**Hand-over after the visit to the school robotics league**

The league wants a small wheeled competition robot with a disc intake and a lift. It would be sold as a kit that pupils from about ten years old put together by hand, without tools. We expect 50,000 kits a year, one robot each. Pricing is in the middle of the market: schools compare prices, but drop a kit that breaks.

**What it must do**
- Start inside the rules' box: 279 mm wide, 483 long, 381 high.
- Pick one disc off the floor (64 mm across, 13 thick, 10 g), keep it, and push it out again.
- Turn the field dispensers' wheels, met nose-on about 75 mm above the floor, with 2 N at the rim.
- Brush past a dispenser without catching a wheel.
- Take 100 g from at least 50 mm ahead of its nose to at least 400 mm above the floor, within two seconds.
- Drive at 0.3 m/s or more and turn on the spot.
- Weigh no more than 1.8 kg.
- Offer one spare powered output for the pupils' own ideas, and take at least ten plugged-in devices.
- Report the position of every powered output to the pupils' code.
- Show the team number from the side.

**Use**
Indoors, on a flat, dry floor. Matches last a minute, ten to a charge. The battery must come out without dismantling anything. One key must cut power to the motors, whatever the pupils' code does.

**What it must fit**
Schools own building stock: holes 4.2 mm on a 12.7 mm grid, plates 6.35 mm thick, 3.175 mm square shafts, 24 diametral pitch gears, six-pole modular leads, 7.2 V supply.

**Who makes it**
A toy and teaching-aid maker with a tool room, machining, sheet metal, plastics and rubber moulding. Its suppliers offer castings, powder metal, springs, wire forms, extrusions, circuit boards and catalogue motors.

The designer's answer:

## What the match asks in newtons

I take 1.4 kg for the robot and 1.5 kg with its load.

- **Push:** grip limits it to 1.5 × 9.81 × 0.8 = 12 N.
- **Lift:** 100 g at 311 mm asks 0.31 N m. The arm's own beams, some 65 g centred about 150 mm out, add 0.10. Together 0.41 N m.
- **Supply:** five motors at 1.2 A draw 6 A. Ten one-minute matches at that limit take 1.0 Ah.

## Choices that set the layout

| Question | Taken | Set aside, and why |
|---|---|---|
| Wheels | Two tyres ahead, two omni wheels behind, all driven | Four tyres scrub in a turn: 12 N × 38 mm = 0.46 N m. Undriven rear wheels waste the grip under the heavy tail |
| Lift | One arm on a tower at the tail | A slide needs some 250 mm of travel, guides and a cord that pupils must rig |
| Arm gearing | 12:60 | Direct drive gives 0.2 N m at rating, too little. Two such stages, 25:1, add a shaft and need 53° / 28.8°/s = 1.8 s to reach 400 mm, with almost nothing to spare |
| Sweeper drive | Round belt | A 36-tooth gear on that shaft would reach 5.3 mm above the floor, into the disc |
| Outputs | Our own smart motor | A catalogue gearmotor has neither grid holes nor a socket for the square shaft |

The grid also picks the gears. At 24 diametral pitch, 12 + 60 and 36 + 36 teeth stand 38.1 mm apart, and 36 + 60 stand 50.8: three and four pitches.

## A short base under a tall tower

Each side has two rails 12.7 mm apart, so a shaft runs in two beams. The square shaft measures 4.08 mm over its rounded corners and turns directly in the 4.2 holes. Speeds stay at or below 300 rpm, so I add no bearings. With half the robot's weight on one omni wheel, the shaft sees 7.4 N × 20.9 mm = 154 N mm, or about 39 MPa when it stands on its corner.

One motor a side drives the middle of three 36-tooth gears. Both wheels then turn the same way at 120 rpm: 2 turns/s × 199.5 mm = 0.40 m/s. Accelerating at 1.5 m/s² asks 0.036 N m a side, against 0.18 rated.

The wheelbase is only 76.2 mm. I estimate that the robot rears at about 1.8 m/s² with the loaded arm up, so the motors ramp at no more than 1.5.

## One motor, used five times

A bare 10,000 rpm motor drives four spur stages on two fixed pins: 4 × 3 × 3 × 2.33 = 84:1. At the 1.2 A limit it gives 7.5 mN m × 84 × 0.9⁴ = 0.41 N m. The rating is 0.2.

The teeth decide the materials. The second gear's pinion carries 7.5 × 12 × 0.81 / 3 = 24.3 N. Its root sees 24.3 / (2.6 × 0.6 × 0.3) = 52 MPa, and acetal bears about 30 for long. That gear and the next are therefore hardened steel. The second gear has only 1.3 mm between bore and tooth root; pressed powder needs about 1.5, so metal injection moulding it is. The output gear is stout enough to press. The first gear is nylon and carries the encoder magnet; its 28 MPa at the limit still needs a life test, and a wider tooth if it fails.

## Getting the torque into the arm

The pivot gets 0.2 × 5 × 0.9 = 0.9 N m rated and 1.85 at stall, against 0.41 needed. The arm sweeps 94 degrees in 0.65 s unloaded.

Stall is what sizes the joints:
- One 12-tooth gear would see 65 N at its teeth, about 44 MPa at the root. Three side by side bring that to 15.
- One acetal lock plate on the square shaft would bear about 3 × 1,850 / (3.18² × 6.35) = 86 MPa, over its yield of about 65. Three share it.
- The pivot shaft twists at 1,850 / (0.208 × 3.175³) = 278 MPa. That asks for a bar with a yield of 480 or more: cold-drawn C45, not normalised at about 370.

A second long beam leans above the first. It hangs on one pin and is tied by bands onto a standoff. That standoff also lands on the front motor's beam, 4 degrees below level. The arm is driven gently onto this rest at start-up to zero its encoder, so it needs no limit switch.

## One nose for discs and dispensers

The upper roller's axis is 76.2 mm above the floor, and its bands reach up to 8.5 mm ahead of the rails. The front motor speeds it up 60:36 to 200 rpm. At rating that leaves 0.108 N m / 34 mm = 3.2 N at the bands.

Below it the belted sweeper turns at 300 rpm, 0.45 m/s at its bands. Its hard parts stay 13.7 mm above the floor; only the bands reach about 2 mm into the disc's height. The disc stops against a low tie rod and then lies about 1 mm clear of the bands. Reversing the sweeper while the robot backs away kicks it out. The belt slips in a jam.

A swept wing of two short beams fends off dispensers on the near side. A mirrored one would make the robot 296 mm wide, outside the box; with none, the omni wheel would stick out farthest on the far side. That side therefore has a shorter wing: one beam, three holes long, on the same elbows turned over. Measured from the near rail's face it reaches 197.9 mm, the omni wheel 192.3, so it stands 5.6 mm proud and the robot is 266 mm wide. A fourth hole would make it 278.7, only 0.3 inside the box. Whether the short wing fends off a dispenser met at a slant has to be tested: 5.6 mm over the 146 mm back to the omni wheel is 2 degrees, and a long flat side that slants more can touch that wheel. Both wings lean 15 degrees forward toward their tips: a dispenser that meets a blade's front, not its end, is kept from the wheels but led inward, and can hang there and stop the robot.

## Pieces and how they are made

At 50,000 kits, moulds pay for nearly everything.

| Family | Material, process | What that asks of the shape |
|---|---|---|
| Beams, number plate | ABS, injection moulded | 2 mm web; the beams have ribs on both faces |
| Pins, standoffs, connectors | Acetal, injection moulded | Split ends that spring |
| Kit gears, lock plates, pulleys, washers | Acetal, injection moulded | Gates away from hub faces |
| Wheel hubs, omni frames and covers | ABS, injection moulded | Draft; covers solvent-bonded |
| Tyres, omni rollers, collars | Natural rubber, moulded | Tyre strips off a core |
| Shafts | Cold-drawn C45 bar, sawn, zinc plated | Constant section |
| Motor and controller cases | ABS; acetal motor face | Tapping-screw pillars |
| Motor gears | Acetal, PA6, moulded and pressed steel | As worked out above |
| Boards | FR4 | Pegs or screws locate them |

Bare motors, dowels, screws, jacks, display, radio, battery, rubber bands and belt are bought.

## Power, leads and stopping

A 2,000 mAh pack feeds twelve ports through a 7 A fuse. The stop key resets the controller by wire, which turns the ports off. No motor rides on the arm, so no lead crosses a joint. The spare length is tied in a hank above the middle of the base.

## Building it and living with it

The factory closes motors and controller with screws and bonds the omni wheels. Pupils build the two sides, then join them with the rollers, belt and tie rods. The rear wall follows with tower and controller, then arm, the nose's outer gears, bands, wings and leads. The battery slides out sideways above the omni wheel.

## Against the brief

The model does not yet have the carrier at the arm's tip.

| Target | Verdict |
|---|---|
| Start box | Met, arm level: 266 wide, 350 long without the carrier, under 300 high with the top lead |
| One disc in, held, out | Geometry fits; pick-up and holding to be tested |
| Dispenser wheel, 2 N | 3.2 N before the sweeper's share; grip to be tested |
| Brushing past dispensers | Met in a straight pass: the wings reach past the wheels by 68.6 − 33.6 = 35 mm on the near side and 5.6 on the far side. At a slant the far side is weak, and a dispenser that meets a blade's front can stop the robot: before release the elbows must lean the blades back instead, and slanted passes be tested |
| 100 g, 50 mm ahead, to 400 mm | Met for a load pinned to the arm's tip: 64 mm ahead, 476 mm high. **Missed** for a loose one: there is no gripper, only grid holes for the pupils' own. Before release the tip must get a carrier for it, once the league has described the load; its weight adds to the 0.41 N m and makes the robot rear below 1.8 m/s², so the ramp of 1.5 must be worked out again with it |
| Two seconds | Met: about 0.85 s even at the level arm's load throughout |
| 0.3 m/s, turning on the spot | 0.40 m/s free; turning to be tested |
| 1.8 kg | About 1.4 kg estimated; to be weighed |
| Spare output, ten devices | Met in number: a spare motor on the tower, twelve ports. Two pins hold that motor, so it suits light loads; the 7 A fuse carries five motors at their limit, not ten |
| Position reports | An encoder in every motor; to be tested |
| Team number | Met from the near side, where the arm's plate faces |
| Ten matches | Met: 1.0 of 2.0 Ah |
| Battery access | Nothing to dismantle, but it passes only 0.45 mm above the omni wheel; to be tested with moulded parts; if it rubs, the controller must hang a hole higher |
| Stop key | Wired reset; to be tested |
| Hand assembly | Pin force estimated at 25 N, but the tower, and later the whole rear wall, each go onto eight pins at once: 200 N unless rocked on. To be tested with pupils; if too stiff, the pins need lower lips |
| School stock | Same grid, holes, thickness, shafts, gear pitch, leads and 7.2 V. Not shown for the pins: they need a recess 5 mm wide and 1.2 deep round each hole, and the league must say whether its plates have one; if not, the kit needs other pins for them |
| Middle price | Not costed; moulds and bought parts must be priced before release |
| A kit that doesn't break | Not shown: snapping, driving and drops to be tested, for a life the league must name |

The weak spots are my own trades and stay open. The short wheelbase leans on the speed ramp. The level arm overhangs the nose, so it must go up before a tall dispenser. There is no brake: friction should hold the empty arm without power, but perhaps not a loaded one. If that drops when the stop key cuts power, the motor boards must short their motors then. The sweeper's hard parts clear the disc by only 0.7 mm, less what the hollow tyres sink; if too little is left, the sprockets must be smaller.

design.py (build123d, millimetres) builds the pieces and their assembly, and ends with product, the parts list, where each made piece names the folder of its shop programs. Its other words: bodies: what moves as one, the first standing still; joins: how the copies of a body hold; joints: a tree, each at 0 in the pose drawn; flexible: thin and springy; stops: copies that meet at the end of a range; couples: gears, screws, belts and cables; rolls: how it runs on the floor; cables: drawn only; order: each copy with the way it comes from, and how far; show: about six seconds of the product at work; along: threaded on before the wire is fixed; yearly: how many are made in a year; spec: the ratings, loads, sizes and flows of such a product; drives: what moves each axis; tools: tool points with their payload. Part 1 of 3:

FILE: design.py
"""Competition robot from a snap-together kit: skid-steer base, tower with a long arm, geared band roller at the nose."""

import math
from functools import cache

from build123d import *


# Grid and beams
PITCH = 12.7
LAYER = PITCH / 2  # thickness of a beam
EDGE_GAP = 0.1  # a beam's outline lies this far inside the grid
CORNER, NOTCH = 4.5, 0.8
WEB, RIM, RIB = 2.0, 1.2, 1.2
DRAFT, BORE_DRAFT = 1.0, 0.6
HOLE, RECESS, RECESS_DEPTH, BOSS = 4.2, 5.0, 1.2, 7.0
LEAD_IN, GLUE_GAP, LIGHT_PRESS, SLIP = 0.3, 0.05, 0.03, 0.15
GATE_ROOM = 0.7  # a gate's vestige stands 0.5 proud at most

# Snap pins, standoffs, connectors
SHANK, LIP, LIP_RAMP, LIP_LAND, TIP = 4.1, 4.8, 0.25, 0.1, 3.8
PIN_REACH, PIN_PLAY = 6.2, 0.05
PIN_FLAT = 2.0  # from the axis: the flat on the flange that keeps the gate off the hole's recess
SLIT, SLIT_MOUTH, SLIT_DEPTH = 1.4, 2.2, 5.5
STANDOFF, FIN, FIN_SPAN, SHOULDER = 6.0, 2.0, 5.5, 1.5
SHORT_STANDOFF, TIE_LENGTH = PITCH / 4, 7.5 * PITCH
CONNECTOR_DEPTH, CONNECTOR_CORNER = 23.8, 3.0
ELBOW_LEGS, WING_SWEEP = (PITCH, 1.25 * PITCH), 15
ELBOW_SPAN, ELBOW_MARGIN = 2 * PITCH, 4.5  # between its two pins in the rail; beyond a pin

# Shafts and what sits on them
SHAFT, SHAFT_CORNER = 3.175, 0.5  # 1/8 inch square
SOCKET, HUB = 3.2, 7.6  # a snug fit on the plated shaft: it turns 0.7 degrees each way at most
COLLAR, COLLAR_LENGTH, COLLAR_BORE = 9.0, 5.8, 2.9
WASHER, WASHER_THICK, SPACER_THICK, WASHER_BORE = 8.0, 0.8, 3.1, 4.5
END_PLAY = 0.2  # at each rubbing face

# Kit gears, 24 diametral pitch
MODULE, PRESSURE_ANGLE, BACKLASH, FACE_WIDTH = 25.4 / 24, 20, 0.2, 5.6
BIG, MIDDLE, SMALL = 60, 36, 12
GEAR_RIM = 2.0
GEAR_GATE, GATE_PAD = 4.8, 2.0  # the gate's distance from the axis, beyond hubs and washers; its pad's width
INNER_HOLES = [(x * LAYER, y * LAYER) for x, y in ((1, 1), (-1, 1), (-1, -1), (1, -1), (2, 0), (0, 2), (-2, 0), (0, -2))]
OUTER_HOLES, OUTER_CIRCLE = 6, 2 * PITCH
WEB_SLOT, WEB_SLOT_PATH = 1.4, ((19.5, 14), (23.5, 28), (26, 44))  # radius, angle

# The sweeper's sprockets, pulleys and round belt
SPROCKET, SPROCKET_ROOT, SPROCKET_TEETH, SPROCKET_TOOTH, SPROCKET_THICK = 23.4, 15.4, 8, 3.4, 3.0
LARGE_PULLEY, SMALL_PULLEY, BELT = 30.0, 20.0, 3.0  # at the belt's middle
GROOVE_ANGLE, GROOVE_DEPTH, BELT_SQUEEZE = 40, 3.5, 0.1

# Tyred wheel
WHEEL = 63.5
TYRE_WIDTH, TYRE_WALL, TYRE_SHOULDER, TYRE_GRIP = 19.0, 2.8, 3.0, 1.0
TREADS, TREAD_WIDTH, TREAD_DEPTH = 24, 1.6, 0.8
RIM_OUTER, RIM_WALL, RIM_RIDGE = 44.0, 2.2, 0.6
HUB_REACH = 10.3  # from the wheel's middle to its gear

# Omni wheel
ROLLERS, ROLLER_CIRCLE, ROLLER_LENGTH, ROLLER_PLAY = 7, 26.0, 17.0, 0.4
AXLE, AXLE_LENGTH, AXLE_SEAT = 2.0, 22.0, 2.2
OMNI_WIDTH, OMNI_WEB, OMNI_FRAME, CRADLE_WALL = 25.4, 1.6, 29.6, 1.7
ROLLER_ROW = OMNI_WIDTH / 2 - (WHEEL / 2 - ROLLER_CIRCLE)
NODE_CIRCLE, NODE, PEG, PEG_LENGTH = 19.6, 4.4, 2.0, 2.6
PEG_ROOM = 0.4  # in the holes that don't locate the cover, and along the slot
OMNI_REACH = OMNI_WIDTH / 2 + WASHER_THICK

# Number plate
PLATE_LENGTH, PLATE_HEIGHT, PLATE_SINK = 7 * PITCH, 3 * PITCH, 0.8

# Smart motor: the output is the z axis, the mounting face z = 0, the cable end lies toward -x
MOTOR_LENGTH, MOTOR_DEPTH, MOTOR_WALL = 4.5 * PITCH, 4 * PITCH, 1.8
MOTOR_END = -1.5 * PITCH
MOTOR_MIDDLE = MOTOR_END + MOTOR_LENGTH / 2
MOTOR_SOCKETS = [(k * PITCH, 0) for k in (-1, 2)] + [((k - 0.5) * PITCH, s * LAYER) for k in range(4) for s in (-1, 1)]
BLIND_SOCKET = (PITCH, 0)
MOTOR_SEAM, MOTOR_LIP, MOTOR_TAB = -11.5, (1.0, 1.2), (13.0, 11.0, 4.5)  # lip: thick, high; tab: root, tip, long
BULKHEAD_FRONT, BULKHEAD_BACK, CAP_INSIDE, CAP_SEAT = -19.25, -20.85, -48.4, -46.8
# Four stages from the rotor on, 84:1: module, teeth of pinion and wheel, width of the wheel, backlash
STAGES = [(0.4, 12, 48, 1.8, 0.06), (0.6, 10, 30, 1.8, 0.1), (0.6, 10, 30, 2.6, 0.1), (0.6, 12, 28, 3.4, 0.1)]
FINE_MODULES, FINE_PINIONS, FINE_WHEELS, WHEEL_WIDTHS, FINE_BACKLASHES = zip(*STAGES)
STAGE = FINE_MODULES[0] * (FINE_PINIONS[0] + FINE_WHEELS[0]) / 2  # between the axes of each stage
FINE_SHIFT, WHEEL_GAP, RUNNING_PLAY, FIRST_STAGE = 0.25, 0.4, 0.15, BULKHEAD_FRONT + LEAD_IN
WHEEL_Z = [FIRST_STAGE + sum(WHEEL_WIDTHS[:k]) + k * WHEEL_GAP for k in range(len(STAGES))]
OUTPUT_Z, OUTPUT_THRUST = WHEEL_Z[-1], WHEEL_Z[-1] + WHEEL_WIDTHS[-1] + RUNNING_PLAY
LAY_THRUST = OUTPUT_THRUST - WHEEL_GAP
OUTPUT_HUB, OUTPUT_SOCKET, SOCKET_DEPTH = 7.6, 3.25, 7.4
GEAR_PIN, LAY_PIN_LENGTH, OUTPUT_PIN_LENGTH, PIN_FLOAT, PIN_GRIP = 2.0, 16.0, 12.0, 0.1, 0.06
PIN_BORE, CRUSH_RIBS = 2.2, 9  # a pin's seat, across, and the number of its ribs
LAY_PIN_FOOT, OUTPUT_PIN_FOOT = -LAYER - LAY_PIN_LENGTH, -21.0
PIN_SEATS = [(STAGE, 4.4, WHEEL_Z[0] - PIN_PLAY, LAY_PIN_FOOT), (0, 3.8, WHEEL_Z[1] - PIN_PLAY, OUTPUT_PIN_FOOT)]  # x, boss, top, floor
ENCODER_RING = (13.0, 7.0, 1.0)  # outside, bore, thickness
SECOND_GEAR_ROOT = 0.2  # radius at the roots of its teeth
FIRST_GEAR_GATE, GATE_MOAT = 2.9, 8.0  # the gate's distance from the axis; the moat under it, across
SECOND_GEAR_GATE, THIRD_GEAR_GATE, GATE_WELL, WELL_DRAFT = 4.0, 5.3, 3.0, 30  # the gates' distances from the axis; the well round each, across, and its slope
CAN, CAN_FLATS, CAN_LENGTH, ARMATURE = 20.1, 15.1, 25.0, (13.0, 18.0)  # the FA-130 frame
CAN_NOSE, CAN_TAIL, ROTOR_SHAFT, ROTOR_FLAT, ROTOR_REACH, ROTOR_STUB = (6.15, 1.7), (10.0, 2.3), 2.0, 1.5, 9.4, 1.3
PINION_FOOT, PINION_LENGTH, PINION_CHAMFER = FIRST_STAGE - EDGE_GAP, 4.1, 0.6
GEARBOX_SCREWS, CAP_SCREWS = [(-PITCH, 8.3), (-PITCH, -8.3), (33.8, 0)], [(-1.5, -7.0), (13.5, 7.0)]
SCREW, SCREW_LENGTH, SCREW_HEAD, SCREW_HEAD_HEIGHT = 2.2, 9.5, 4.2, 1.8
PILOT_MOUTH, PILOT_DEPTH, SCREW_CLEAR, COUNTERBORE, COUNTERBORE_DEPTH, PILLAR, SEAT_BOSS = 1.85, 9.0, 2.5, 4.6, 2.0, 4.8, 7.6
BOARD_THICK, MOTOR_BOARD_Z = 1.6, BULKHEAD_BACK - 2.6
MOTOR_BOARD = [(-16.9, -6.6), (-10.2, -6.6), (-10.2, -10.3), (10.4, -10.3), (10.4, -3.9), (15.6, -3.9), (15.6, 10.3), (1.6, 10.3), (1.6, 3.9), (-4.6, 3.9), (-4.6, 6.6), (-16.9, 6.6)]
MOTOR_BOARD_PEGS, JACK_PAD, PEG_PAD, BOARD_POST = [(-7.4, -8.0), (12.6, 7.6)], (-14.8, 0), 3.6, 3.0
MOTOR_JACK_X = MOTOR_END + 0.4
# The bare motor's two-pole plug and its socket, JST PH
LEAD_SOCKET_AT, LEAD_PITCH, LEAD_SOCKET, LEAD_SOCKET_WALL, LEAD_PLUG_TOP, LEAD_KEY = (6.2, 7.2), 2.0, (5.9, 4.5, 6.0), 0.5, 8.0, 1.0

# 6P6C modular jack and plug: the mouth faces +x, the jack stands on z = 0
JACK_DEPTH, JACK_WIDTH, JACK_HEIGHT, JACK_GAP = 13.5, 12.2, 11.5, 0.2
PLUG_WIDTH, PLUG_HEIGHT, PLUG_IN, PLUG_OUT, PLUG_Z = 9.65, 6.6, 11.0, 2.5, 1.5
LATCH_WIDTH, LATCH_THICK, LATCH_BARB, JACK_LIP = 6.0, 0.8, 0.6, 1.2

# Controller: z = 0 is the seam and the top of its board
BRAIN_WIDTH, BRAIN_LENGTH, BRAIN_HEIGHT, BRAIN_CORNER, BRAIN_WALL, BRAIN_EDGE = 6 * PITCH, 8 * PITCH, 19.0, 5.0, 2.0, 1.5
SHELL_DRAFT = 3.0  # the mould's halves shut on each other along the walls, across the sockets' notches
FLOOR_TOP, FLOOR_BOTTOM, MOUNT_Z = -4.1, -6.1, -16.8
BASE_RIM, BASE_LIP = 3.3, 1.5
MOUNTS, MOUNT_ROWS = [(k - 3.5) * PITCH for k in range(8)], (MOUNT_Z, MOUNT_Z + LAYER)
PORTS = [(k - 2.5) * 14.0 for k in range(6)]
PORT_X, TETHER_AT = BRAIN_WIDTH / 2 - 0.4, (-10.5, BRAIN_LENGTH / 2 - 0.4)  # tether and USB sockets
USB_X, USB_MOUTH, USB_SOCKET, USB_SHELL = 10.5, 47.85, (7.5, 5.0, 2.5), 0.3
USB_WINDOW = (11.6, 9.5)  # takes the largest Micro-B plug, 10.6 x 8.5
BRAIN_SCREWS = [(sx * 19.5, sy * 43.0) for sx in (-1, 1) for sy in (-1, 1)]
MAIN_BOARD = (69.0, 94.4)
WINDOW, DISPLAY, DISPLAY_HEADER = (32.0, 46.0), (35.0, 50.0, 3.5), (2.5, 20.3)
KEYS, KEY, KEY_FLANGE, KEY_PROUD, KEY_LIFT = [(sx * 9.0, sy * 31.0) for sx in (-1, 1) for sy in (-1, 1)], 8.0, 9.6, 0.8, 0.5
SWITCH, SWITCH_BODY, SWITCH_STEM, SWITCH_HEIGHT, SWITCH_TRAVEL = 6.0, 3.6, 3.5, 18.0, 0.3
SWITCH_FLANGE, SWITCH_FLANGE_Z = (4.4, 1.0), 2.0
RADIO, RADIO_Y, RADIO_SOCKET, RADIO_TONGUE = (28.0, 10.5), -42.0, (11.0, 5.0, 5.0), (8.0, 2.0, 4.0)
BATTERY, BATTERY_FLANGE, SLIDE_PLAY = (54.0, 91.0, 16.4), (2.2, 2.4), 0.2  # six AA cells lying across
HOOKS, HOOK_LENGTH = (-16.0, 22.0), 14.0
CATCH_X, CATCH_Y, CATCH_WIDTH, CATCH_THICK, CATCH_ARM, CATCH_TAB = 29.4, -44.0, 3.8, 1.6, 22.0, 3.0
CONTACT, CONTACT_X, CONTACT_THICK, CONTACT_PRESS, OVERTRAVEL = (4.0, 6.0, 14.0), 3.8, 0.4, 0.7, 0.3  # each leaf presses with 2.9 N
CONTACT_CELL, SHROUD_WALL, SHROUD_DROP = (5.4, 3.4), 1.6, 11.4

# Base: x = 0 is the tyres' axle, y = 0 the outer face of the near rail
WIDTH = 12.5 * PITCH
AXLE_Z, RAIL_Z, RAIL_REAR = WHEEL / 2, 2 * PITCH, -9.5 * PITCH
WHEEL_STEP = MODULE * MIDDLE
TYRE_TURN, OMNI_TURN = 10, 20

# Tower and arm
TOWER_X, TOWER_Y, TOWER_FOOT, TOWER_GAP = -10.25 * PITCH, 4.25 * PITCH, 3 * PITCH, 2 * PITCH
PIVOT_Z = 13 * PITCH
PINION_Z, SPARE_Z = PIVOT_Z + MODULE * (BIG + SMALL) / 2, 21 * PITCH
ARM_Y = TOWER_Y - 4 * LAYER - WASHER_THICK
ARM_REACH, ARM_TOP = 25 * PITCH, 90
BRACE_PIN, BRACE_STOP = (PITCH, 3 * PITCH), (18.5 * PITCH, -LAYER)  # ahead of and above the pivot
BRACE_PEG, ARM_PEG = (10.5 * PITCH, LAYER), (17 * PITCH, 0)  # from the brace's pin, from the pivot
BRACE_RUN, BRACE_DROP = BRACE_STOP[0] - BRACE_PIN[0], BRACE_PIN[1] - BRACE_STOP[1]
BRACE_TILT = math.degrees(math.atan2(BRACE_DROP, BRACE_RUN) - math.asin((PITCH - EDGE_GAP + STANDOFF / 2) / math.hypot(BRACE_RUN, BRACE_DROP)))

# Front gear train, roller and sweeper
FRONT_X, ROLLER_Z = 6.5 * PITCH, 6 * PITCH
SPINNER_Z = ROLLER_Z + MODULE * (BIG + MIDDLE) / 2
SWEEPER_Z = RAIL_Z  # over a game disc, 64 x 13, all that is hard passes with 0.7 to spare, and the bands reach 1.8 below its top
FAR_DISCS_Y = WIDTH - 5 * LAYER - END_PLAY - WASHER_THICK - SPACER_THICK
ROLLER_Y, SWEEPER_Y = ((layers * LAYER + END_PLAY + SPACER_THICK, FAR_DISCS_Y) for layers in (3, 4))  # outer faces of the band discs
REST_DROP = PIVOT_Z - (SPINNER_Z + PITCH - EDGE_GAP + STANDOFF / 2)  # the brace's standoff lies on the front motor's beam
ARM_REST = -round(math.degrees(math.asin(REST_DROP / math.hypot(*BRACE_STOP)) + math.atan2(BRACE_STOP[1], BRACE_STOP[0])), 2)

# Rubber bands
BAND_WIDTH, WIDE_BAND, BAND_THICK = 3.2, 6.35, 1.1
ROLLER_BANDS, SWEEPER_BANDS, BAND_RISE = (222, 42), (195, 15), 0.5  # angles; above the pitch circle
ROLLER_BAND_CIRCLE, SWEEPER_BAND_CIRCLE = MODULE * BIG / 2 + BAND_RISE, (SPROCKET_ROOT + WIDE_BAND) / 2 + SLIP
HANK_AT, HANK_TILT, HANK, HANK_BAND_WIDTH = (16.0, 90.0, 100.0), 12, 21.0, 13.0
CABLE = 2.8


def polar(radius, angle):
    return radius * math.cos(math.radians(angle)), radius * math.sin(math.radians(angle))


def level(z):
    return Plane.XY.offset(z)


def lean(depth, draft=BORE_DRAFT):
    return abs(depth) * math.tan(math.radians(draft))


# ---------------------------------------------------------------- features that the kit shares


@cache
def pin_hole():
    """A pin hole through one layer, recessed at both faces for a pin's flange or lip."""
    top, step = LAYER / 2, LAYER / 2 - RECESS_DEPTH
    with BuildPart() as hole:
        with BuildSketch(Plane.XZ):
            Polygon((0, -top), (RECESS / 2, -top), (RECESS / 2, -step), (HOLE / 2, -step), (HOLE / 2, step), (RECESS / 2, step), (RECESS / 2, top), (0, top), align=None)
        revolve(axis=Axis.Z)
    return hole.part


@cache
def pin_end():
    """One sprung end along +x: flange, shank, and two prongs that thin toward their tips. Each lip is an arc of the hole's radius, set 0.3 out, so it passes
    when its prong has bent 0.3 (2.8 % strain). It goes in with about 25 N; its back is a 55 degree ramp that holds about 50 N, and a hand can pull it out."""
    flange, catch, barb, root = RECESS_DEPTH - PIN_PLAY, LAYER - RECESS_DEPTH, (LIP - HOLE) / 2, PIN_REACH - SLIT_DEPTH + SLIT / 2
    crest, sunk = catch + LIP_RAMP, LIP_RAMP / 2
    with BuildPart() as lip:
        with BuildSketch(Plane.XY.shift_origin((0, barb))):
            Polygon((catch - sunk, 0), (PIN_REACH, 0), (PIN_REACH, TIP / 2 - barb), (crest + LIP_LAND, HOLE / 2), (crest, HOLE / 2),
                    (catch - sunk, (SHANK - (LIP - SHANK) / 2) / 2 - barb), align=None)
        revolve(axis=Axis((0, barb, 0), (1, 0, 0)))
        split(bisect_by=Plane.ZX)
    with BuildPart() as end:
        with BuildSketch():
            Polygon((0, 0), (crest, 0), (crest, SHANK / 2), (flange, SHANK / 2), (flange, LIP / 2), (0, LIP / 2), align=None)
        revolve(axis=Axis.X)
        add([lip.part, lip.part.rotate(Axis.X, 180)])
        with BuildSketch():
            with BuildLine():
                Polyline((root, -SLIT / 2), (PIN_REACH, -SLIT_MOUTH / 2), (PIN_REACH, SLIT_MOUTH / 2), (root, SLIT / 2))
                ThreePointArc((root, SLIT / 2), (root - SLIT / 2, 0), (root, -SLIT / 2))
            make_face()
        extrude(amount=LIP, both=True, mode=Mode.SUBTRACT)
    return end.part


@cache
def square_bore(low, high):
    """The bore for a kit shaft: straight through the layer about z = 0, drafted beyond it, with a lead-in at both mouths."""
    land = LAYER / 2 - LEAD_IN
    with BuildPart() as bore:
        for z in sorted({round(z, 3) for z in (low, low + LEAD_IN, max(low + LEAD_IN, -land), land, high - LEAD_IN, high)}):
            flare = LEAD_IN if min(z - low, high - z) < LEAD_IN / 2 else 0
            side = SOCKET + 2 * (flare + max(0, abs(z) - land) * math.tan(math.radians(BORE_DRAFT)))
            with BuildSketch(level(z)):
                Rectangle(side, side)
        loft(ruled=True)
    return bore.part


@cache
def toothed(teeth, module, backlash, shift=0, root_fillet=0):
    """An involute outline with a tooth on +x; backlash is that of the pair."""
    pressure, radius = math.radians(PRESSURE_ANGLE), module * teeth / 2
    base, tip, root = radius * math.cos(pressure), radius + module * (1 + shift), radius - module * (1.25 - shift)
    foot, step = max(base, root), 360 / teeth

    def half_tooth(r):
        roll = math.acos(min(base / r, 1))
        return math.degrees((math.pi / 2 + 2 * shift * math.tan(pressure) - backlash / 2 / module) / teeth + math.tan(pressure) - pressure - math.tan(roll) + roll)

    flank = (foot, (3 * foot + 2 * tip) / 5, tip)
    with BuildLine() as tooth:
        for side in (-1, 1):
            ThreePointArc(*[polar(r, side * half_tooth(r)) for r in flank])
            if root < foot:
                Line(polar(root, side * half_tooth(foot)), polar(foot, side * half_tooth(foot)))
        Line(polar(tip, -half_tooth(tip)), polar(tip, half_tooth(tip)))
        Line(polar(root, half_tooth(foot)), polar(root, step - half_tooth(foot)))
    with BuildSketch() as outline:
        make_face([edge.rotate(Axis.Z, k * step) for k in range(teeth) for edge in tooth.edges()])
        if root_fillet:
            fillet(outline.vertices().filter_by(lambda v: math.isclose(math.hypot(v.X, v.Y), root, abs_tol=0.01)), root_fillet)
    return outline.sketch


def ribbed_plate(outline, pockets, holes):
    """One layer thick about z = 0: a middle web with rim, ribs and bosses on both faces."""
    with BuildPart() as plate:
        extrude(outline, amount=LAYER / 2, both=True, taper=DRAFT)
        with BuildSketch(level(WEB / 2), level(-LAYER / 2)):
            add(pockets)
        extrude(amount=(LAYER - WEB) / 2, mode=Mode.SUBTRACT)
        with Locations(*holes):
            add(pin_hole(), mode=Mode.SUBTRACT)
    return plate.part


def lattice(length, middle, holes, centres, notches=()):
    """The pockets of a two-row plate: bosses round the holes, a cross rib and two diagonal ribs through each centre."""
    with BuildSketch() as ribs:
        Rectangle(RIB, 2 * PITCH)
        for angle in (-45, 45):
            Rectangle(PITCH * math.sqrt(2), RIB, rotation=angle)
    with BuildSketch() as pockets:
        with Locations((middle, 0)):
            RectangleRounded(length - 2 * (EDGE_GAP + RIM), 2 * (PITCH - EDGE_GAP - RIM), CORNER - RIM)
        with Locations(*centres):
            add(ribs.sketch, mode=Mode.SUBTRACT)
        with Locations(*holes):
            Circle(BOSS / 2, mode=Mode.SUBTRACT)
        if notches:
            with Locations(*notches):
                RegularPolygon(NOTCH + RIM * math.sqrt(2), 4, mode=Mode.SUBTRACT)
    return pockets.sketch


# ---------------------------------------------------------------- beams and plates


def beam(count, centre_holes=True):
    """A beam two holes wide and count holes long, from x = 0, notched at each pitch."""
    length = count * PITCH
    sides = [((k + 0.5) * PITCH, s * LAYER) for k in range(count) for s in (-1, 1)]
    centres = [(k * PITCH, 0) for k in range(1, count)]
    notches = [(x, s * (PITCH - EDGE_GAP)) for x, _ in centres for s in (-1, 1)] + [(EDGE_GAP, 0), (length - EDGE_GAP, 0)]
    with BuildSketch() as outline:
        with Locations((length / 2, 0)):
            RectangleRounded(length - 2 * EDGE_GAP, 2 * (PITCH - EDGE_GAP), CORNER)
        with Locations(*notches):
            RegularPolygon(NOTCH, 4, mode=Mode.SUBTRACT)
    return ribbed_plate(outline.sketch, lattice(length, length / 2, sides + centres, centres, notches), sides + centres * centre_holes)


def make_beam_2x2():
    return beam(2)


def make_beam_2x3():
    return beam(3)


def make_beam_2x4():
    return beam(4)


def make_beam_2x5():
    return beam(5)


def make_beam_2x6():
    return beam(6)


def make_beam_2x8():
    return beam(8)


def make_beam_2x10():
    return beam(10)


def make_beam_2x14():
    return beam(14)


def make_beam_2x16():
    return beam(16)


def make_beam_2x18():
    return beam(18)


def make_beam_2x20():
    return beam(20)


def make_lock_plate():
    """A 2x2 beam with a square middle: it hands the shaft's torque on through pins."""
    with BuildPart() as plate:
        add(beam(2, centre_holes=False))
        with Locations((PITCH, 0)):
            add(square_bore(-LAYER / 2, LAYER / 2), mode=Mode.SUBTRACT)
    return plate.part


def make_corner_connector():
    """Five holes, and two pins that stand out of the edge x = 0."""
    holes = [(x, y) for x in (LAYER, 3 * LAYER) for y in (-LAYER, LAYER)] + [(PITCH, 0)]
    with BuildSketch() as outline:
        RectangleRounded(CONNECTOR_DEPTH, 2 * (PITCH - EDGE_GAP), CONNECTOR_CORNER, align=(Align.MIN, Align.CENTER))
    with BuildSketch() as pockets:
        with Locations((CONNECTOR_DEPTH / 2, 0)):
            RectangleRounded(CONNECTOR_DEPTH - 2 * SHOULDER, 2 * (PITCH - EDGE_GAP - RIM), CONNECTOR_CORNER - SHOULDER)
            with GridLocations(0, PITCH, 1, 2):
                Rectangle(CONNECTOR_DEPTH, FIN, mode=Mode.SUBTRACT)
        with Locations(*holes):
            Circle(BOSS / 2, mode=Mode.SUBTRACT)
    with BuildPart() as connector:
        add(ribbed_plate(outline.sketch, pockets.sketch, holes))
        with Locations(*[Pos(0, y) * Rot(0, 0, 180) for y in (-LAYER, LAYER)]):
            add(pin_end())
            Cylinder(LIP / 2, SHOULDER, rotation=(0, 90, 0))
    return connector.part


def make_number_plate():
    """A flat writing face inside a low rim, hollow behind, with a pin hole at each corner."""
    face = LAYER / 2 - PLATE_SINK
    corners = GridLocations(PLATE_LENGTH - PITCH, PLATE_HEIGHT - PITCH, 2, 2).local_locations
    with BuildPart() as plate:
        with BuildSketch(level(face - WEB / 2)) as outline:
            RectangleRounded(PLATE_LENGTH, PLATE_HEIGHT, CORNER)
        extrude(amount=PLATE_SINK + WEB / 2, taper=DRAFT)
        extrude(outline.sketch, amount=-(LAYER - PLATE_SINK - WEB / 2), taper=DRAFT)
        with BuildSketch(level(face), level(-LAYER / 2)):
            RectangleRounded(PLATE_LENGTH - 3 * RIM, PLATE_HEIGHT - 3 * RIM, CORNER - RIM)
        extrude(amount=LAYER - PLATE_SINK - WEB, taper=DRAFT, mode=Mode.SUBTRACT)
        with BuildSketch(level(face)):
            with Locations(*corners):
                Circle(BOSS / 2 + 0.1)
        extrude(amount=PLATE_SINK)
        with BuildSketch(level(face - WEB)):
            with Locations(*corners):
                Circle(BOSS / 2 + 0.1)
        extrude(amount=-(LAYER - PLATE_SINK - WEB), taper=DRAFT)
        with Locations(*corners):
            add(pin_hole(), mode=Mode.SUBTRACT)
    return plate.part


# ---------------------------------------------------------------- pins and standoffs


def make_pin():
    with BuildPart() as pin:
        add(pin_end())
        mirror(about=Plane.YZ)
        split(bisect_by=level(PIN_FLAT), keep=Keep.BOTTOM)
    return pin.part


def fluted_leg(length):
    """A rod from x = 0 to length with a pin at x = 0; a cross of fins with a round shoulder at each pitch."""
    bays = int(length / PITCH + 0.1)
    bay = (length - SHOULDER) / bays
    with BuildPart() as leg:
        with BuildSketch(Plane.YZ):
            Rectangle(FIN_SPAN, FIN)
            Rectangle(FIN, FIN_SPAN)
        extrude(amount=length)
        with BuildSketch(*[Plane.YZ.offset(k * bay) for k in range(bays + 1)]):
            Circle(STANDOFF / 2)
        extrude(amount=SHOULDER)
        add(pin_end(), rotation=(0, 0, 180))
    return leg.part


def standoff(length):
    with BuildPart() as rod:
        add(fluted_leg(length))
        with Locations((length, 0, 0)):
            add(pin_end())
    return rod.part


def make_short_standoff():
    with BuildPart() as rod:
        Cylinder(STANDOFF / 2, SHORT_STANDOFF, rotation=(0, 90, 0), align=(Align.CENTER, Align.CENTER, Align.MIN))
        add(pin_end(), rotation=(0, 0, 180))
        with Locations((SHORT_STANDOFF, 0, 0)):
            add(pin_end())
        with Locations((SHORT_STANDOFF / 2, 0, 0)):
            Cylinder(FIN / 2, 2 * STANDOFF, mode=Mode.SUBTRACT)
    return rod.part


def make_standoff_1x():
    return standoff(PITCH)


def make_standoff_2x():
    return standoff(2 * PITCH)


def make_tie_standoff():
    return standoff(TIE_LENGTH)


def make_elbow_standoff():
    """A webbed elbow with a hole at its knuckle, the origin: two pins point along +y into the rail, and two ahead into the wing's blade.
    A 25 N bump at the wing's tip pulls at none of them with more than 21 N."""
    to_rail, to_blade = ELBOW_LEGS
    swept = lambda ahead, out: tuple(Vector(ahead, -out).rotate(Axis.Z, WING_SWEEP))[:2]
    heel, toe, back = -ELBOW_SPAN - ELBOW_MARGIN, PITCH + ELBOW_MARGIN, to_blade - PITCH + 2 * LEAD_IN
    pins = [Pos(x, to_rail) * Rot(0, 0, 90) for x in (0, -ELBOW_SPAN)] + [Pos(*swept(to_blade, out)) * Rot(0, 0, WING_SWEEP) for out in (0, PITCH)]
    with BuildSketch() as outline:
        Polygon((ELBOW_MARGIN, to_rail), (heel, to_rail), (heel, to_rail - LAYER), swept(-LAYER, LAYER - 2 * LEAD_IN), swept(back, LAYER - 2 * LEAD_IN), swept(back, toe),
                swept(to_blade, toe), swept(to_blade, -ELBOW_MARGIN), align=None)
        fillet(outline.vertices(), SHOULDER + LEAD_IN)
    with BuildSketch() as pockets:
        add(outline.sketch)
        offset(amount=-SHOULDER)
        Circle(BOSS / 2, mode=Mode.SUBTRACT)
        with Locations(*pins):
            Rectangle(2 * PITCH, FIN, mode=Mode.SUBTRACT)
    with BuildPart() as elbow:
        add(ribbed_plate(outline.sketch, pockets.sketch, [(0, 0)]))
        with Locations(*pins):
            add(pin_end())
            Cylinder(LIP / 2, SHOULDER, rotation=(0, 90, 0))
    return elbow.part


# ---------------------------------------------------------------- shafts, collars, washers

SHAFT_LENGTHS = {"Shaft 4x": 4 * PITCH, "Omni shaft": 4.5 * PITCH, "Shaft 5x": 5 * PITCH, "Shaft 7x": 7 * PITCH, "Shaft 10x": 10 * PITCH, "Shaft 14x": 14 * PITCH}


def shaft(length):
    with BuildPart() as bar:
        with BuildSketch():
            RectangleRounded(SHAFT, SHAFT, SHAFT_CORNER)
        extrude(amount=length)
    return bar.part


def make_shaft_4x():
    return shaft(SHAFT_LENGTHS["Shaft 4x"])


def make_omni_shaft():
    return shaft(SHAFT_LENGTHS["Omni shaft"])


def make_shaft_5x():
    return shaft(SHAFT_LENGTHS["Shaft 5x"])


def make_shaft_7x():
    return shaft(SHAFT_LENGTHS["Shaft 7x"])


def make_shaft_10x():
    return shaft(SHAFT_LENGTHS["Shaft 10x"])


def make_shaft_14x():
    return shaft(SHAFT_LENGTHS["Shaft 14x"])


def make_collar():
    """Rubber, with a bore smaller than the shaft."""
    with BuildPart() as collar:
        Cylinder(COLLAR / 2, COLLAR_LENGTH)
        chamfer(collar.edges().filter_by(GeomType.CIRCLE), RIM)
        with BuildSketch():
            RectangleRounded(COLLAR_BORE, COLLAR_BORE, SHAFT_CORNER)
        extrude(amount=COLLAR_LENGTH, both=True, mode=Mode.SUBTRACT)
    return collar.part


def ring(outside, bore, thickness):
    with BuildPart() as part:
        Cylinder(outside / 2, thickness)
        Cylinder(bore / 2, thickness, mode=Mode.SUBTRACT)
    return part.part


def make_washer():
    return ring(WASHER, WASHER_BORE, WASHER_THICK)


def make_spacer():
    return ring(WASHER, WASHER_BORE, SPACER_THICK)


# ---------------------------------------------------------------- kit gears


def gear(teeth, holes=(), slots=0, hub=LAYER):
    with BuildPart() as part:
        extrude(toothed(teeth, MODULE, BACKLASH), amount=FACE_WIDTH / 2, both=True)
        if teeth > SMALL:
            with BuildSketch(level(WEB / 2), level(-FACE_WIDTH / 2)):
                Circle(MODULE * (teeth / 2 - 1.25) - GEAR_RIM)
            extrude(amount=(FACE_WIDTH - WEB) / 2, mode=Mode.SUBTRACT)
            # The gate's pad, on the back beside the hub, lies as far under the hub's face as the teeth
            with BuildSketch():
                SlotCenterPoint((GEAR_GATE / 2, 0), (GEAR_GATE, 0), GATE_PAD)
            extrude(amount=-FACE_WIDTH / 2)
        if holes:
            with Locations(*holes):
                Cylinder(BOSS / 2, LAYER)
                add(pin_hole(), mode=Mode.SUBTRACT)
        if slots:
            with BuildLine(mode=Mode.PRIVATE) as path:
                ThreePointArc(*[polar(*point) for point in WEB_SLOT_PATH])
            with BuildSketch():
                with PolarLocations(0, slots):
                    SlotArc(path.edge(), WEB_SLOT)
            extrude(amount=LAYER, both=True, mode=Mode.SUBTRACT)
        Cylinder(HUB / 2, hub)
        add(square_bore(-LAYER / 2, LAYER / 2), mode=Mode.SUBTRACT)
    return part.part


def make_gear_60():
    return gear(BIG, INNER_HOLES + [polar(OUTER_CIRCLE, k * 360 / OUTER_HOLES) for k in range(OUTER_HOLES)], slots=OUTER_HOLES)


def make_gear_36():
    return gear(MIDDLE, INNER_HOLES)


def make_gear_12():
    return gear(SMALL, hub=LAYER - END_PLAY)


def make_band_sprocket():
    """Its long teeth carry the sweeper's bands, which stand out beyond them."""
    with BuildPart() as sprocket:
        with BuildSketch():
            Circle(SPROCKET_ROOT / 2)
            for k in range(SPROCKET_TEETH // 2):
                RectangleRounded(SPROCKET, SPROCKET_TOOTH, 1.0, rotation=k * 360 / SPROCKET_TEETH)
        extrude(amount=SPROCKET_THICK / 2, both=True)
        Cylinder(HUB / 2, LAYER - END_PLAY)
        add(square_bore(-LAYER / 2, LAYER / 2), mode=Mode.SUBTRACT)
    return sprocket.part


def pulley(diameter):
    """The round belt wedges between the flanks of a V groove."""
    flank, side, tip = math.radians(GROOVE_ANGLE / 2), (LAYER - END_PLAY) / 2, (diameter + BELT) / 2
    floor, rim = tip - GROOVE_DEPTH, tip - GROOVE_DEPTH - RIM
    half_groove = lambda r: (BELT - BELT_SQUEEZE) / 2 / math.cos(flank) + (r - diameter / 2) * math.tan(flank)
    with BuildPart() as wheel:
        with BuildSketch(Plane.XZ):
            Polygon((0, 0), (floor, 0), (floor, half_groove(floor)), (tip, half_groove(tip)), (tip, side), (rim, side), (rim, WEB / 2), (HUB / 2, WEB / 2), (HUB / 2, side), (0, side), align=None)
            mirror(about=Plane.XZ)
        revolve(axis=Axis.Z)
        add(square_bore(-LAYER / 2, LAYER / 2), mode=Mode.SUBTRACT)
    return wheel.part


def make_large_pulley():
    return pulley(LARGE_PULLEY)


def make_small_pulley():
    return pulley(SMALL_PULLEY)


# ---------------------------------------------------------------- wheels: +z points away from the robot


def wheel_centre(reach):
    """Eight pin bosses about a round hub that reaches back to the wheel's gear."""
    with BuildPart() as centre:
        with BuildSketch() as hub:
            Circle(HUB / 2 + 0.2)
        extrude(amount=LAYER / 2, taper=DRAFT)
        extrude(hub.sketch, amount=-reach, taper=BORE_DRAFT)
        with Locations(*INNER_HOLES):
            Cylinder(BOSS / 2, LAYER)
    return centre.part


def make_hub():
    """The ridge in the middle of the rim lies between the tyre's beads."""
    outer, half, ridge = RIM_OUTER / 2, TYRE_WIDTH / 2, TYRE_WIDTH / 2 - TYRE_WALL
    draft = lean(half, DRAFT)
    with BuildPart() as hub:
        with BuildSketch(Plane.XZ) as section:
            Polygon((0, 0), (outer + RIM_RIDGE + draft, 0), (outer + RIM_RIDGE, ridge), (outer, ridge), (outer, half - LEAD_IN), (outer - LEAD_IN, half),
                    (outer - RIM_WALL + draft, half), (outer - RIM_WALL, WEB / 2), (0, WEB / 2), align=None)
            fillet(section.vertices().sort_by_distance((outer - RIM_WALL, WEB / 2))[0], RIM_WALL / 2)
            mirror(about=Plane.XZ)
        revolve(axis=Axis.Z)
        add(wheel_centre(HUB_REACH))
        with Locations(*INNER_HOLES):
            add(pin_hole(), mode=Mode.SUBTRACT)
        add(square_bore(-HUB_REACH, LAYER / 2), mode=Mode.SUBTRACT)
    return hub.part


def make_tyre():
    """A hollow rubber tyre; the grooves of its two sides are staggered."""
    bead = (RIM_OUTER - TYRE_GRIP) / 2
    with BuildPart() as tyre:
        with BuildSketch(Plane.XZ) as section:
            with Locations((bead, 0)):
                Rectangle(WHEEL / 2 - bead, TYRE_WIDTH, align=(Align.MIN, Align.CENTER))
                Rectangle(WHEEL / 2 - bead - TYRE_WALL, TYRE_WIDTH - 2 * TYRE_WALL, align=(Align.MIN, Align.CENTER), mode=Mode.SUBTRACT)
            fillet(section.vertices().group_by(Axis.X)[-1], TYRE_SHOULDER)
            fillet(section.vertices().filter_by(lambda v: abs(v.X - WHEEL / 2 + TYRE_WALL) < 0.01), TYRE_SHOULDER / 2)
        revolve(axis=Axis.Z)
        for side, start in ((1, 0), (-1, 180 / TREADS)):
            with BuildSketch():
                with PolarLocations(WHEEL / 2, TREADS, start_angle=start):
                    Rectangle(2 * TREAD_DEPTH, TREAD_WIDTH)
            extrude(amount=side * TYRE_WIDTH, mode=Mode.SUBTRACT)
    return tyre.part


def roller_room(gap):
    """A roller's outline on +x, gap larger all round and open toward the outside."""
    half, waist = ROLLER_LENGTH / 2 + gap, 2 * ROLLER_CIRCLE - WHEEL / 2 - gap
    end = waist + WHEEL / 2 + gap - math.sqrt((WHEEL / 2 + gap) ** 2 - half**2)
    with BuildSketch() as room:
        with BuildLine():
            ThreePointArc((end, -half), (waist, 0), (end, half))
            Polyline((end, half), (WHEEL, half), (WHEEL, -half), (end, -half))
        make_face()
    return room.sketch


@cache
def cradles(height, reach=OMNI_FRAME):
    """Seven thin cradles in a ring, from z = 0 up, joined by a boss at each node."""
    draft = lean(height, DRAFT)
    with BuildPart() as cradle:
        with BuildSketch():
            Circle(reach)
        extrude(amount=height, taper=DRAFT)
        loft([roller_room(ROLLER_PLAY + CRADLE_WALL), Pos(0, 0, height) * roller_room(ROLLER_PLAY + CRADLE_WALL - draft)], ruled=True, mode=Mode.INTERSECT)
        loft([roller_room(ROLLER_PLAY), Pos(0, 0, height) * roller_room(ROLLER_PLAY + draft)], ruled=True, mode=Mode.SUBTRACT)
    with BuildPart() as row:
        with PolarLocations(0, ROLLERS):
            add(cradle.part)
        with BuildSketch():
            with PolarLocations(NODE_CIRCLE, ROLLERS, start_angle=180 / ROLLERS):
                Circle(NODE / 2)
        extrude(amount=height, taper=DRAFT)
    return row.part


@cache
def axle_seats():
    with BuildPart() as seats:
        with PolarLocations(ROLLER_CIRCLE, ROLLERS):
            Cylinder(AXLE_SEAT / 2, AXLE_LENGTH + 2 * ROLLER_PLAY, rotation=(90, 0, 0))
    return seats.part


ROWS = (Location(), Rot(0, 180, 0))  # with an odd count of rollers, the turned row is staggered by half a step


def peg_holes():
    """One round hole locates the cover, and a slot across the wheel that points at it clocks it; the other five clear their pegs."""
    nodes = [Vector(*polar(NODE_CIRCLE, (k + 0.5) * 360 / ROLLERS)) for k in range(ROLLERS)]
    pilot, slot = nodes.pop(ROLLERS // 2), nodes.pop(0)
    with BuildSketch() as holes:
        with Locations(pilot):
            Circle((PEG + GLUE_GAP) / 2)
        with Locations(slot):
            SlotCenterToCenter(PEG_ROOM, PEG + GLUE_GAP, rotation=AHEAD.get_signed_angle(slot - pilot, UP))
        with Locations(*nodes):
            Circle((PEG + PEG_ROOM) / 2)
    return holes.sketch


def make_omni_frame():
    """Two rows of cradles, each on its half of the web, with rounded roots."""
    root = OMNI_WEB / 2
    with BuildPart() as row:
        Cylinder(WHEEL / 2 + LAYER, root, align=(Align.CENTER, Align.CENTER, Align.MIN))
        with Locations((0, 0, root)):
            add(cradles(ROLLER_ROW - root, WHEEL / 2))
        fillet(row.edges().filter_by_position(Axis.Z, root - PIN_PLAY, root + PIN_PLAY).filter_by(lambda edge: (edge @ 0.5).length < WHEEL / 2 + RIM), OMNI_WEB / 2)
        with BuildSketch():
            Circle(OMNI_FRAME + lean(root, DRAFT))
        extrude(amount=ROLLER_ROW, taper=DRAFT, mode=Mode.INTERSECT)
        with Locations((0, 0, ROLLER_ROW)):
            add(axle_seats(), mode=Mode.SUBTRACT)
        extrude(Pos(0, 0, ROLLER_ROW) * peg_holes(), amount=-PEG_LENGTH - GATE_ROOM, mode=Mode.SUBTRACT)
    with BuildPart() as frame:
        with Locations(*ROWS):
            add(row.part)
        add(wheel_centre(OMNI_REACH))
        with Locations(*INNER_HOLES):
            add(pin_hole(), mode=Mode.SUBTRACT)
        add(square_bore(-OMNI_REACH, LAYER / 2), mode=Mode.SUBTRACT)
    return frame.part


def make_omni_cover():
    """The outer half of a row of cradles; pegged and solvent-bonded to the frame, it traps the axles."""
    with BuildPart() as cover:
        add(cradles(OMNI_WIDTH / 2 - ROLLER_ROW))
        add(axle_seats(), mode=Mode.SUBTRACT)
        with PolarLocations(NODE_CIRCLE, ROLLERS, start_angle=180 / ROLLERS):
            Cylinder(PEG / 2, PEG_LENGTH, align=(Align.CENTER, Align.CENTER, Align.MAX))
        chamfer(cover.edges().group_by(Axis.Z)[0], LEAD_IN)
    return cover.part


def make_omni_roller():
    """Rubber moulded onto its axle; the barrel follows the wheel's circle."""
    half = ROLLER_LENGTH / 2
    end = math.sqrt((WHEEL / 2) ** 2 - half**2) - ROLLER_CIRCLE
    with BuildPart() as roller:
        with BuildSketch(Plane.XZ):
            with BuildLine():
                ThreePointArc((end, -half), (WHEEL / 2 - ROLLER_CIRCLE, 0), (end, half))
                Polyline((end, half), (AXLE / 2, half), (AXLE / 2, -half), (end, -half))
            make_face()
        revolve(axis=Axis.Z)
    return roller.part


def dowel(length):
    with BuildPart() as pin:
        Cylinder(GEAR_PIN / 2, length, align=(Align.CENTER, Align.CENTER, Align.MIN))
        chamfer(pin.edges().filter_by(GeomType.CIRCLE), 0.2)
    return pin.part


def make_roller_axle():
    return dowel(AXLE_LENGTH)


# ---------------------------------------------------------------- smart motor

BULKHEAD = (BULKHEAD_FRONT + BULKHEAD_BACK) / 2
BOARD_IN_MOTOR = Pos(0, 0, MOTOR_BOARD_Z) * Rot(180, 0, 0)
BOARD_PEGS = [(x, -y) for x, y in MOTOR_BOARD_PEGS]
MOTOR_SIDE = PITCH - EDGE_GAP


def motor_outline(inset=0.0):
    with BuildSketch() as outline:
        with Locations((MOTOR_MIDDLE, 0)):
            RectangleRounded(MOTOR_LENGTH - 2 * (EDGE_GAP + inset), 2 * (MOTOR_SIDE - inset), CORNER - inset)
    return outline.sketch


def port_notch(gap):
    """The jack's way through the end wall, widening toward the back."""
    mouth, half = MOTOR_BOARD_Z - BOARD_THICK + JACK_GAP, JACK_WIDTH / 2 + gap
    flare = lean(mouth + MOTOR_DEPTH, DRAFT)
    with BuildSketch(Plane.YZ.offset(MOTOR_END)) as notch:
        Polygon((-half, mouth), (-half - flare, -MOTOR_DEPTH), (half + flare, -MOTOR_DEPTH), (half, mouth), align=None)
    return notch.sketch


def side_tabs(root_z, toward, inner, outer, gap=0.0):
    """A tapered tab in each long wall, from root_z up (toward 1) or down (-1), between two insets from the outline."""
    root, tip, length = MOTOR_TAB
    with BuildPart() as tabs:
        for z, width, thinner in ((root_z, root, 0), (root_z + toward * (length + gap), tip, lean(length, DRAFT))):
            with BuildSketch(level(z)):
                with Locations((MOTOR_MIDDLE, MOTOR_SIDE - (inner + outer) / 2)):
                    Rectangle(width + 2 * gap, inner - outer - 2 * thinner)
        loft(ruled=True)
        mirror(about=Plane.XZ)
    return tabs.part


def funnel(bore, toward):
    """The lead-in of a hole whose mouth is at z = 0 and that runs up (toward 1) or down (-1)."""
    with BuildPart() as cone:
        Cone(bore / 2 + LEAD_IN, bore / 2 - LEAD_IN, 2 * LEAD_IN, rotation=(90 - 90 * toward, 0, 0), align=(Align.CENTER, Align.CENTER, Align.MIN))
    return cone.part


def make_motor_face():
    """Eleven pin sockets round the output, and a skirt whose lip and two tabs locate it in the body; inside, the output's bearing, a seat for the lay pin and three pillars."""
    centres, web = [(k * PITCH, 0) for k in range(3)], -(LAYER + WEB) / 2
    skirt_inside = MOTOR_WALL + MOTOR_LIP[0]
    with BuildSketch() as pockets:
        add(lattice(MOTOR_LENGTH, MOTOR_MIDDLE, MOTOR_SOCKETS + centres, centres))
        Circle(OUTPUT_HUB / 2 + 2, mode=Mode.SUBTRACT)
    with BuildPart() as skirt:
        extrude(Pos(0, 0, -LAYER / 2) * motor_outline(), amount=MOTOR_SEAM + LAYER / 2, taper=DRAFT)
        extrude(Pos(0, 0, MOTOR_SEAM) * motor_outline(MOTOR_WALL), amount=-MOTOR_LIP[1])
        chamfer(skirt.edges().group_by(Axis.Z)[0], LEAD_IN)
        add(side_tabs(MOTOR_SEAM, -1, MOTOR_WALL + EDGE_GAP, SLIP))
        extrude(Pos(0, 0, -LAYER / 2) * motor_outline(skirt_inside + LEAD_IN), amount=BULKHEAD + LAYER / 2, taper=-DRAFT, mode=Mode.SUBTRACT)
    with BuildPart() as face:
        with Locations((0, 0, -LAYER / 2)):
            add(ribbed_plate(motor_outline(), pockets.sketch, MOTOR_SOCKETS))
        add(skirt.part)
        with BuildSketch(level(web)):
            Circle(OUTPUT_HUB / 2 + 2.2)
            with Locations(BLIND_SOCKET):
                Circle(BOSS / 2 + 0.2)
        extrude(amount=OUTPUT_THRUST - web, taper=DRAFT)
        with Locations((STAGE, 0, OUTPUT_THRUST)):
            Cylinder(PILLAR / 2, OUTPUT_THRUST - LAY_THRUST, align=(Align.CENTER, Align.CENTER, Align.MAX))
        with BuildSketch(level(web)):
            with Locations(*GEARBOX_SCREWS):
                Circle(PILLAR / 2)
        extrude(amount=BULKHEAD_FRONT - web, taper=BORE_DRAFT)
        with BuildSketch(level(BULKHEAD_FRONT)):
            with Locations(*GEARBOX_SCREWS):
                Circle(PILOT_MOUTH / 2)
        extrude(amount=-LAYER - BULKHEAD_FRONT, taper=BORE_DRAFT, mode=Mode.SUBTRACT)
        with Locations(*[(x, y, BULKHEAD_FRONT) for x, y in GEARBOX_SCREWS]):
            add(funnel(PILOT_MOUTH, 1), mode=Mode.SUBTRACT)
        with BuildSketch():
            with Locations(BLIND_SOCKET):
                Circle(HOLE / 2 + PIN_PLAY)
        extrude(amount=-PIN_REACH - PIN_PLAY, taper=BORE_DRAFT, mode=Mode.SUBTRACT)
        with Locations(BLIND_SOCKET):
            Cylinder(RECESS / 2, 2 * RECESS_DEPTH, mode=Mode.SUBTRACT)
        with Locations((STAGE, 0, LAY_THRUST)):
            Cylinder((GEAR_PIN + PIN_PLAY) / 2, LAYER, mode=Mode.SUBTRACT)
            add(funnel(GEAR_PIN + PIN_PLAY, 1), mode=Mode.SUBTRACT)
        with BuildSketch(level(-LAYER / 2)):
            Circle((OUTPUT_HUB + RUNNING_PLAY) / 2)
        extrude(amount=LAYER, both=True, taper=-BORE_DRAFT, mode=Mode.SUBTRACT)
        with Locations((0, 0, OUTPUT_THRUST)):
            add(funnel(OUTPUT_HUB + 2 * RUNNING_PLAY, 1), mode=Mode.SUBTRACT)
    return face.part

def pillar_cores():
    """The cap's pillars are hollow from the gears' side up to their pilot holes."""
    with BuildPart() as cores:
        with BuildSketch(level(BULKHEAD_FRONT)):
            with Locations(*CAP_SCREWS):
                Circle(SCREW_CLEAR / 2 + SLIP)
        extrude(amount=CAP_SEAT + PILOT_DEPTH - BULKHEAD_FRONT, taper=BORE_DRAFT)
    return cores.part


def motor_room(floor, end):
    """The hollow on one side of the bulkhead. Its corners are rounded, but for a flat seat at each gearbox screw."""
    with BuildPart() as room:
        hollow = extrude(Pos(0, 0, floor) * motor_outline(MOTOR_WALL), amount=end - floor, taper=-BORE_DRAFT)
        fillet(room.edges().filter_by_position(Axis.Z, floor - PIN_PLAY, floor + PIN_PLAY), MOTOR_WALL / 2)
        with Locations(*[(x, y, floor) for x, y in GEARBOX_SCREWS]):
            Cylinder(PILLAR / 2 + LEAD_IN, MOTOR_WALL + LEAD_IN)
        add(hollow, mode=Mode.INTERSECT)
    return room.part


def make_motor_body():
    """A tube with a bulkhead: gears in front of it, bare motor and board behind; two pillars reach back to the cap."""
    with BuildPart() as body:
        for end, wall_face in ((MOTOR_SEAM, BULKHEAD_FRONT), (-MOTOR_DEPTH, BULKHEAD_BACK)):
            extrude(Pos(0, 0, BULKHEAD) * motor_outline(), amount=end - BULKHEAD, taper=BORE_DRAFT)
            add(motor_room(wall_face, end), mode=Mode.SUBTRACT)
        fillet(body.faces().sort_by(Axis.Z)[0].outer_wire().edges(), 0.5)
        extrude(port_notch(JACK_GAP), amount=2 * MOTOR_WALL, dir=(1, 0, 0), mode=Mode.SUBTRACT)
        # The cap's pillars, each tied to the wall by a rib
        with BuildSketch(level(BULKHEAD_BACK)):
            for x, y in CAP_SCREWS:
                with Locations((x, y)):
                    Circle(PILLAR / 2 + lean(CAP_SEAT - BULKHEAD_BACK))
                with Locations((x, math.copysign(MOTOR_SIDE - MOTOR_WALL - LEAD_IN, y))):
                    Rectangle(RIB + LEAD_IN, NODE / 2 + LEAD_IN)
        extrude(amount=CAP_SEAT - BULKHEAD_BACK, taper=BORE_DRAFT)
        for root_z, toward in ((MOTOR_SEAM, -1), (-MOTOR_DEPTH, 1)):
            add(side_tabs(root_z, toward, MOTOR_WALL + 2 * LEAD_IN, -LEAD_IN, PIN_PLAY), mode=Mode.SUBTRACT)
        add(pillar_cores(), mode=Mode.SUBTRACT)
        with BuildSketch(level(CAP_SEAT)):
            with Locations(*CAP_SCREWS):
                Circle(PILOT_MOUTH / 2)
        extrude(amount=PILOT_DEPTH, taper=BORE_DRAFT, mode=Mode.SUBTRACT)
        with Locations(*[(x, y, CAP_SEAT) for x, y in CAP_SCREWS]):
            add(funnel(PILOT_MOUTH, 1), mode=Mode.SUBTRACT)
        # The first gear's gate runs over a moat round its thrust boss
        with BuildSketch(Plane(origin=(STAGE, 0, WHEEL_Z[0]))):
            Circle(GATE_MOAT / 2)
        extrude(amount=-GATE_ROOM, mode=Mode.SUBTRACT)
        # Thrust bosses under the first two gears; each pin is pressed between pointed crush ribs down to the floor of its seat, and the board rests on the bosses' backs
        for x, boss, top, foot in PIN_SEATS:
            with Locations((x, 0, top)):
                Cylinder(boss / 2, top - MOTOR_BOARD_Z, align=(Align.CENTER, Align.CENTER, Align.MAX))
                add(funnel(GEAR_PIN + PIN_PLAY, -1), mode=Mode.SUBTRACT)
            with BuildSketch(Plane(origin=(x, 0, top))):
                Circle(PIN_BORE / 2)
                with PolarLocations((GEAR_PIN - PIN_GRIP) / 2 + LEAD_IN, CRUSH_RIBS):
                    RegularPolygon(LEAD_IN, 4, mode=Mode.SUBTRACT)
            extrude(amount=foot - top, mode=Mode.SUBTRACT)
        # The can's nose sits in a hole that its pinion passes through
        with Locations((2 * STAGE, 0, BULKHEAD_BACK)):
            Cylinder((CAN_NOSE[0] + PIN_PLAY) / 2, LAYER, mode=Mode.SUBTRACT)
            add(funnel(CAN_NOSE[0] + PIN_PLAY, 1), mode=Mode.SUBTRACT)
        with Locations(*[(x, y, BULKHEAD) for x, y in GEARBOX_SCREWS]):
            Cylinder(SCREW_CLEAR / 2, LAYER, mode=Mode.SUBTRACT)
        # Two ribs on one flat of the can keep it from turning
        with BuildSketch(level(BULKHEAD_BACK)):
            with Locations(*[(2 * STAGE + (CAN_FLATS + RIB) / 2 + PIN_PLAY, y) for y in (-4.5, 4.5)]):
                Rectangle(RIB, 4)
        extrude(amount=-3)
        # Three pads and two pegs for the board
        with Locations(*[(x, y, BULKHEAD_BACK) for x, y in (*BOARD_PEGS, JACK_PAD)]):
            Cylinder(PEG_PAD / 2, BULKHEAD_BACK - MOTOR_BOARD_Z, align=(Align.CENTER, Align.CENTER, Align.MAX))
        with Locations(*[(x, y, MOTOR_BOARD_Z) for x, y in BOARD_PEGS]):
            Cylinder((PEG - SLIP) / 2, BOARD_THICK - PIN_FLOAT, align=(Align.CENTER, Align.CENTER, Align.MAX))
    return body.part


def make_motor_cap():
    """Sits inside the body's rim, with a tab in each long wall. Its screw seats, 2 thick, lie on the body's pillars; it centres the can's tail,
    and a tongue on the jack and a post keep the board on its pegs."""
    rim = lean(MOTOR_DEPTH + BULKHEAD)
    edge, can_end = MOTOR_WALL - rim + SLIP, BULKHEAD_BACK - CAN_LENGTH - PIN_PLAY
    jack_top, post_top = MOTOR_BOARD_Z - BOARD_THICK - JACK_HEIGHT - PIN_FLOAT, MOTOR_BOARD_Z - BOARD_THICK - PIN_FLOAT
    with BuildPart() as cap:
        extrude(Pos(0, 0, -MOTOR_DEPTH) * motor_outline(edge), amount=MOTOR_DEPTH + CAP_INSIDE, taper=DRAFT)
        chamfer(cap.edges().group_by(Axis.Z)[-1], LEAD_IN)
        add(side_tabs(-MOTOR_DEPTH, 1, edge + 2 * LEAD_IN, rim))
        with BuildSketch(level(-MOTOR_DEPTH)):
            with Locations((MOTOR_END + EDGE_GAP + rim, 0)):
                Rectangle(MOTOR_WALL + LEAD_IN, JACK_WIDTH + 5 * JACK_GAP, align=(Align.MIN, Align.CENTER))
        extrude(amount=jack_top + MOTOR_DEPTH, taper=DRAFT)
        with BuildSketch(level(post_top)):
            with Locations(BOARD_PEGS[1]):
                Circle(BOARD_POST / 2)
        extrude(amount=CAP_INSIDE - post_top, taper=-BORE_DRAFT)
        with Locations(*[(x, y, CAP_INSIDE) for x, y in CAP_SCREWS]):
            Cylinder(SEAT_BOSS / 2 - LEAD_IN, CAP_SEAT - CAP_INSIDE, align=(Align.CENTER, Align.CENTER, Align.MIN))
        with BuildSketch(level(CAP_INSIDE)):
            with Locations((2 * STAGE, 0)):
                Circle(CAN_TAIL[0] / 2 + MOTOR_WALL)
                Circle((CAN_TAIL[0] + PIN_PLAY) / 2, mode=Mode.SUBTRACT)
        extrude(amount=can_end - CAP_INSIDE)
        with Locations((2 * STAGE, 0, can_end)):
            add(funnel(CAN_TAIL[0] + PIN_PLAY, -1), mode=Mode.SUBTRACT)
            Cylinder(ROTOR_SHAFT / 2 + 0.5, 2 * (CAN_TAIL[1] + ROTOR_STUB + END_PLAY), mode=Mode.SUBTRACT)
        with Locations(*[(x, y, -MOTOR_DEPTH) for x, y in CAP_SCREWS]):
            Cylinder(COUNTERBORE / 2, 2 * COUNTERBORE_DEPTH, mode=Mode.SUBTRACT)
            Cylinder(SCREW_CLEAR / 2, 2 * LAYER, mode=Mode.SUBTRACT)
    return cap.part


def fine_wheel(stage, root_fillet=0):
    return toothed(FINE_WHEELS[stage], FINE_MODULES[stage], FINE_BACKLASHES[stage], -FINE_SHIFT, root_fillet)


def fine_pinion(stage, root_fillet=0):
    return toothed(FINE_PINIONS[stage], FINE_MODULES[stage], FINE_BACKLASHES[stage], FINE_SHIFT, root_fillet)


CLUSTER_LENGTHS = [above - RUNNING_PLAY - foot for foot, above in zip(WHEEL_Z, (*WHEEL_Z[2:], LAY_THRUST))]


def cluster_gear(stage, gate=None, root_fillet=0):
    """A wheel and the next stage's pinion. Where the wheel's back runs over another wheel's teeth, its gate lies in a well."""
    with BuildPart() as cluster:
        extrude(fine_wheel(stage, root_fillet), amount=WHEEL_WIDTHS[stage])
        extrude(fine_pinion(stage + 1, root_fillet), amount=CLUSTER_LENGTHS[stage])
        Cylinder((GEAR_PIN + SLIP) / 2, 2 * CLUSTER_LENGTHS[stage], mode=Mode.SUBTRACT)
        if gate:
            with BuildSketch():
                with Locations((gate, 0)):
                    Circle(GATE_WELL / 2)
            extrude(amount=GATE_ROOM, taper=WELL_DRAFT, mode=Mode.SUBTRACT)
    return cluster.part


def make_first_gear():
    """Nylon, so that the encoder ring can be bonded into its groove."""
    outside, bore, thickness = ENCODER_RING
    with BuildPart() as first:
        add(cluster_gear(0))
        with BuildSketch():
            Circle((outside + SLIP) / 2)
            Circle((bore - SLIP) / 2, mode=Mode.SUBTRACT)
        extrude(amount=thickness, mode=Mode.SUBTRACT)
    return first.part


def make_second_gear():
    """From steel powder and hardened, with rounded roots: its small pinion drives the steel third gear."""
    return cluster_gear(1, SECOND_GEAR_GATE, SECOND_GEAR_ROOT)


def make_third_gear():
    """From steel powder and hardened, like the output gear: at stall their flanks bear 700 MPa and their roots 80."""
    return cluster_gear(2, THIRD_GEAR_GATE)


def make_output_gear():
    """The last wheel, with the square socket for a kit shaft."""
    top = -OUTPUT_Z - RUNNING_PLAY
    with BuildPart() as output:
        extrude(fine_wheel(3), amount=WHEEL_WIDTHS[3])
        Cylinder(OUTPUT_HUB / 2, top, align=(Align.CENTER, Align.CENTER, Align.MIN))
        for z, side in ((-OUTPUT_Z - SOCKET_DEPTH, OUTPUT_SOCKET), (top - LEAD_IN, OUTPUT_SOCKET), (top, OUTPUT_SOCKET + 2 * LEAD_IN)):
            with BuildSketch(level(z)):
                RectangleRounded(side, side, LEAD_IN)
        loft(ruled=True, mode=Mode.SUBTRACT)
        Cylinder((GEAR_PIN + SLIP) / 2, 2 * (OUTPUT_PIN_FOOT + OUTPUT_PIN_LENGTH + PIN_FLOAT - OUTPUT_Z), mode=Mode.SUBTRACT)
    return output.part


def flatted(under=0.0):
    """The section of the rotor's shaft end."""
    with BuildSketch() as section:
        Circle((ROTOR_SHAFT - under) / 2)
        with Locations((ROTOR_FLAT - (ROTOR_SHAFT + under) / 2, 0)):
            Rectangle(ROTOR_SHAFT, ROTOR_SHAFT, align=(Align.MIN, Align.CENTER), mode=Mode.SUBTRACT)
    return section.sketch
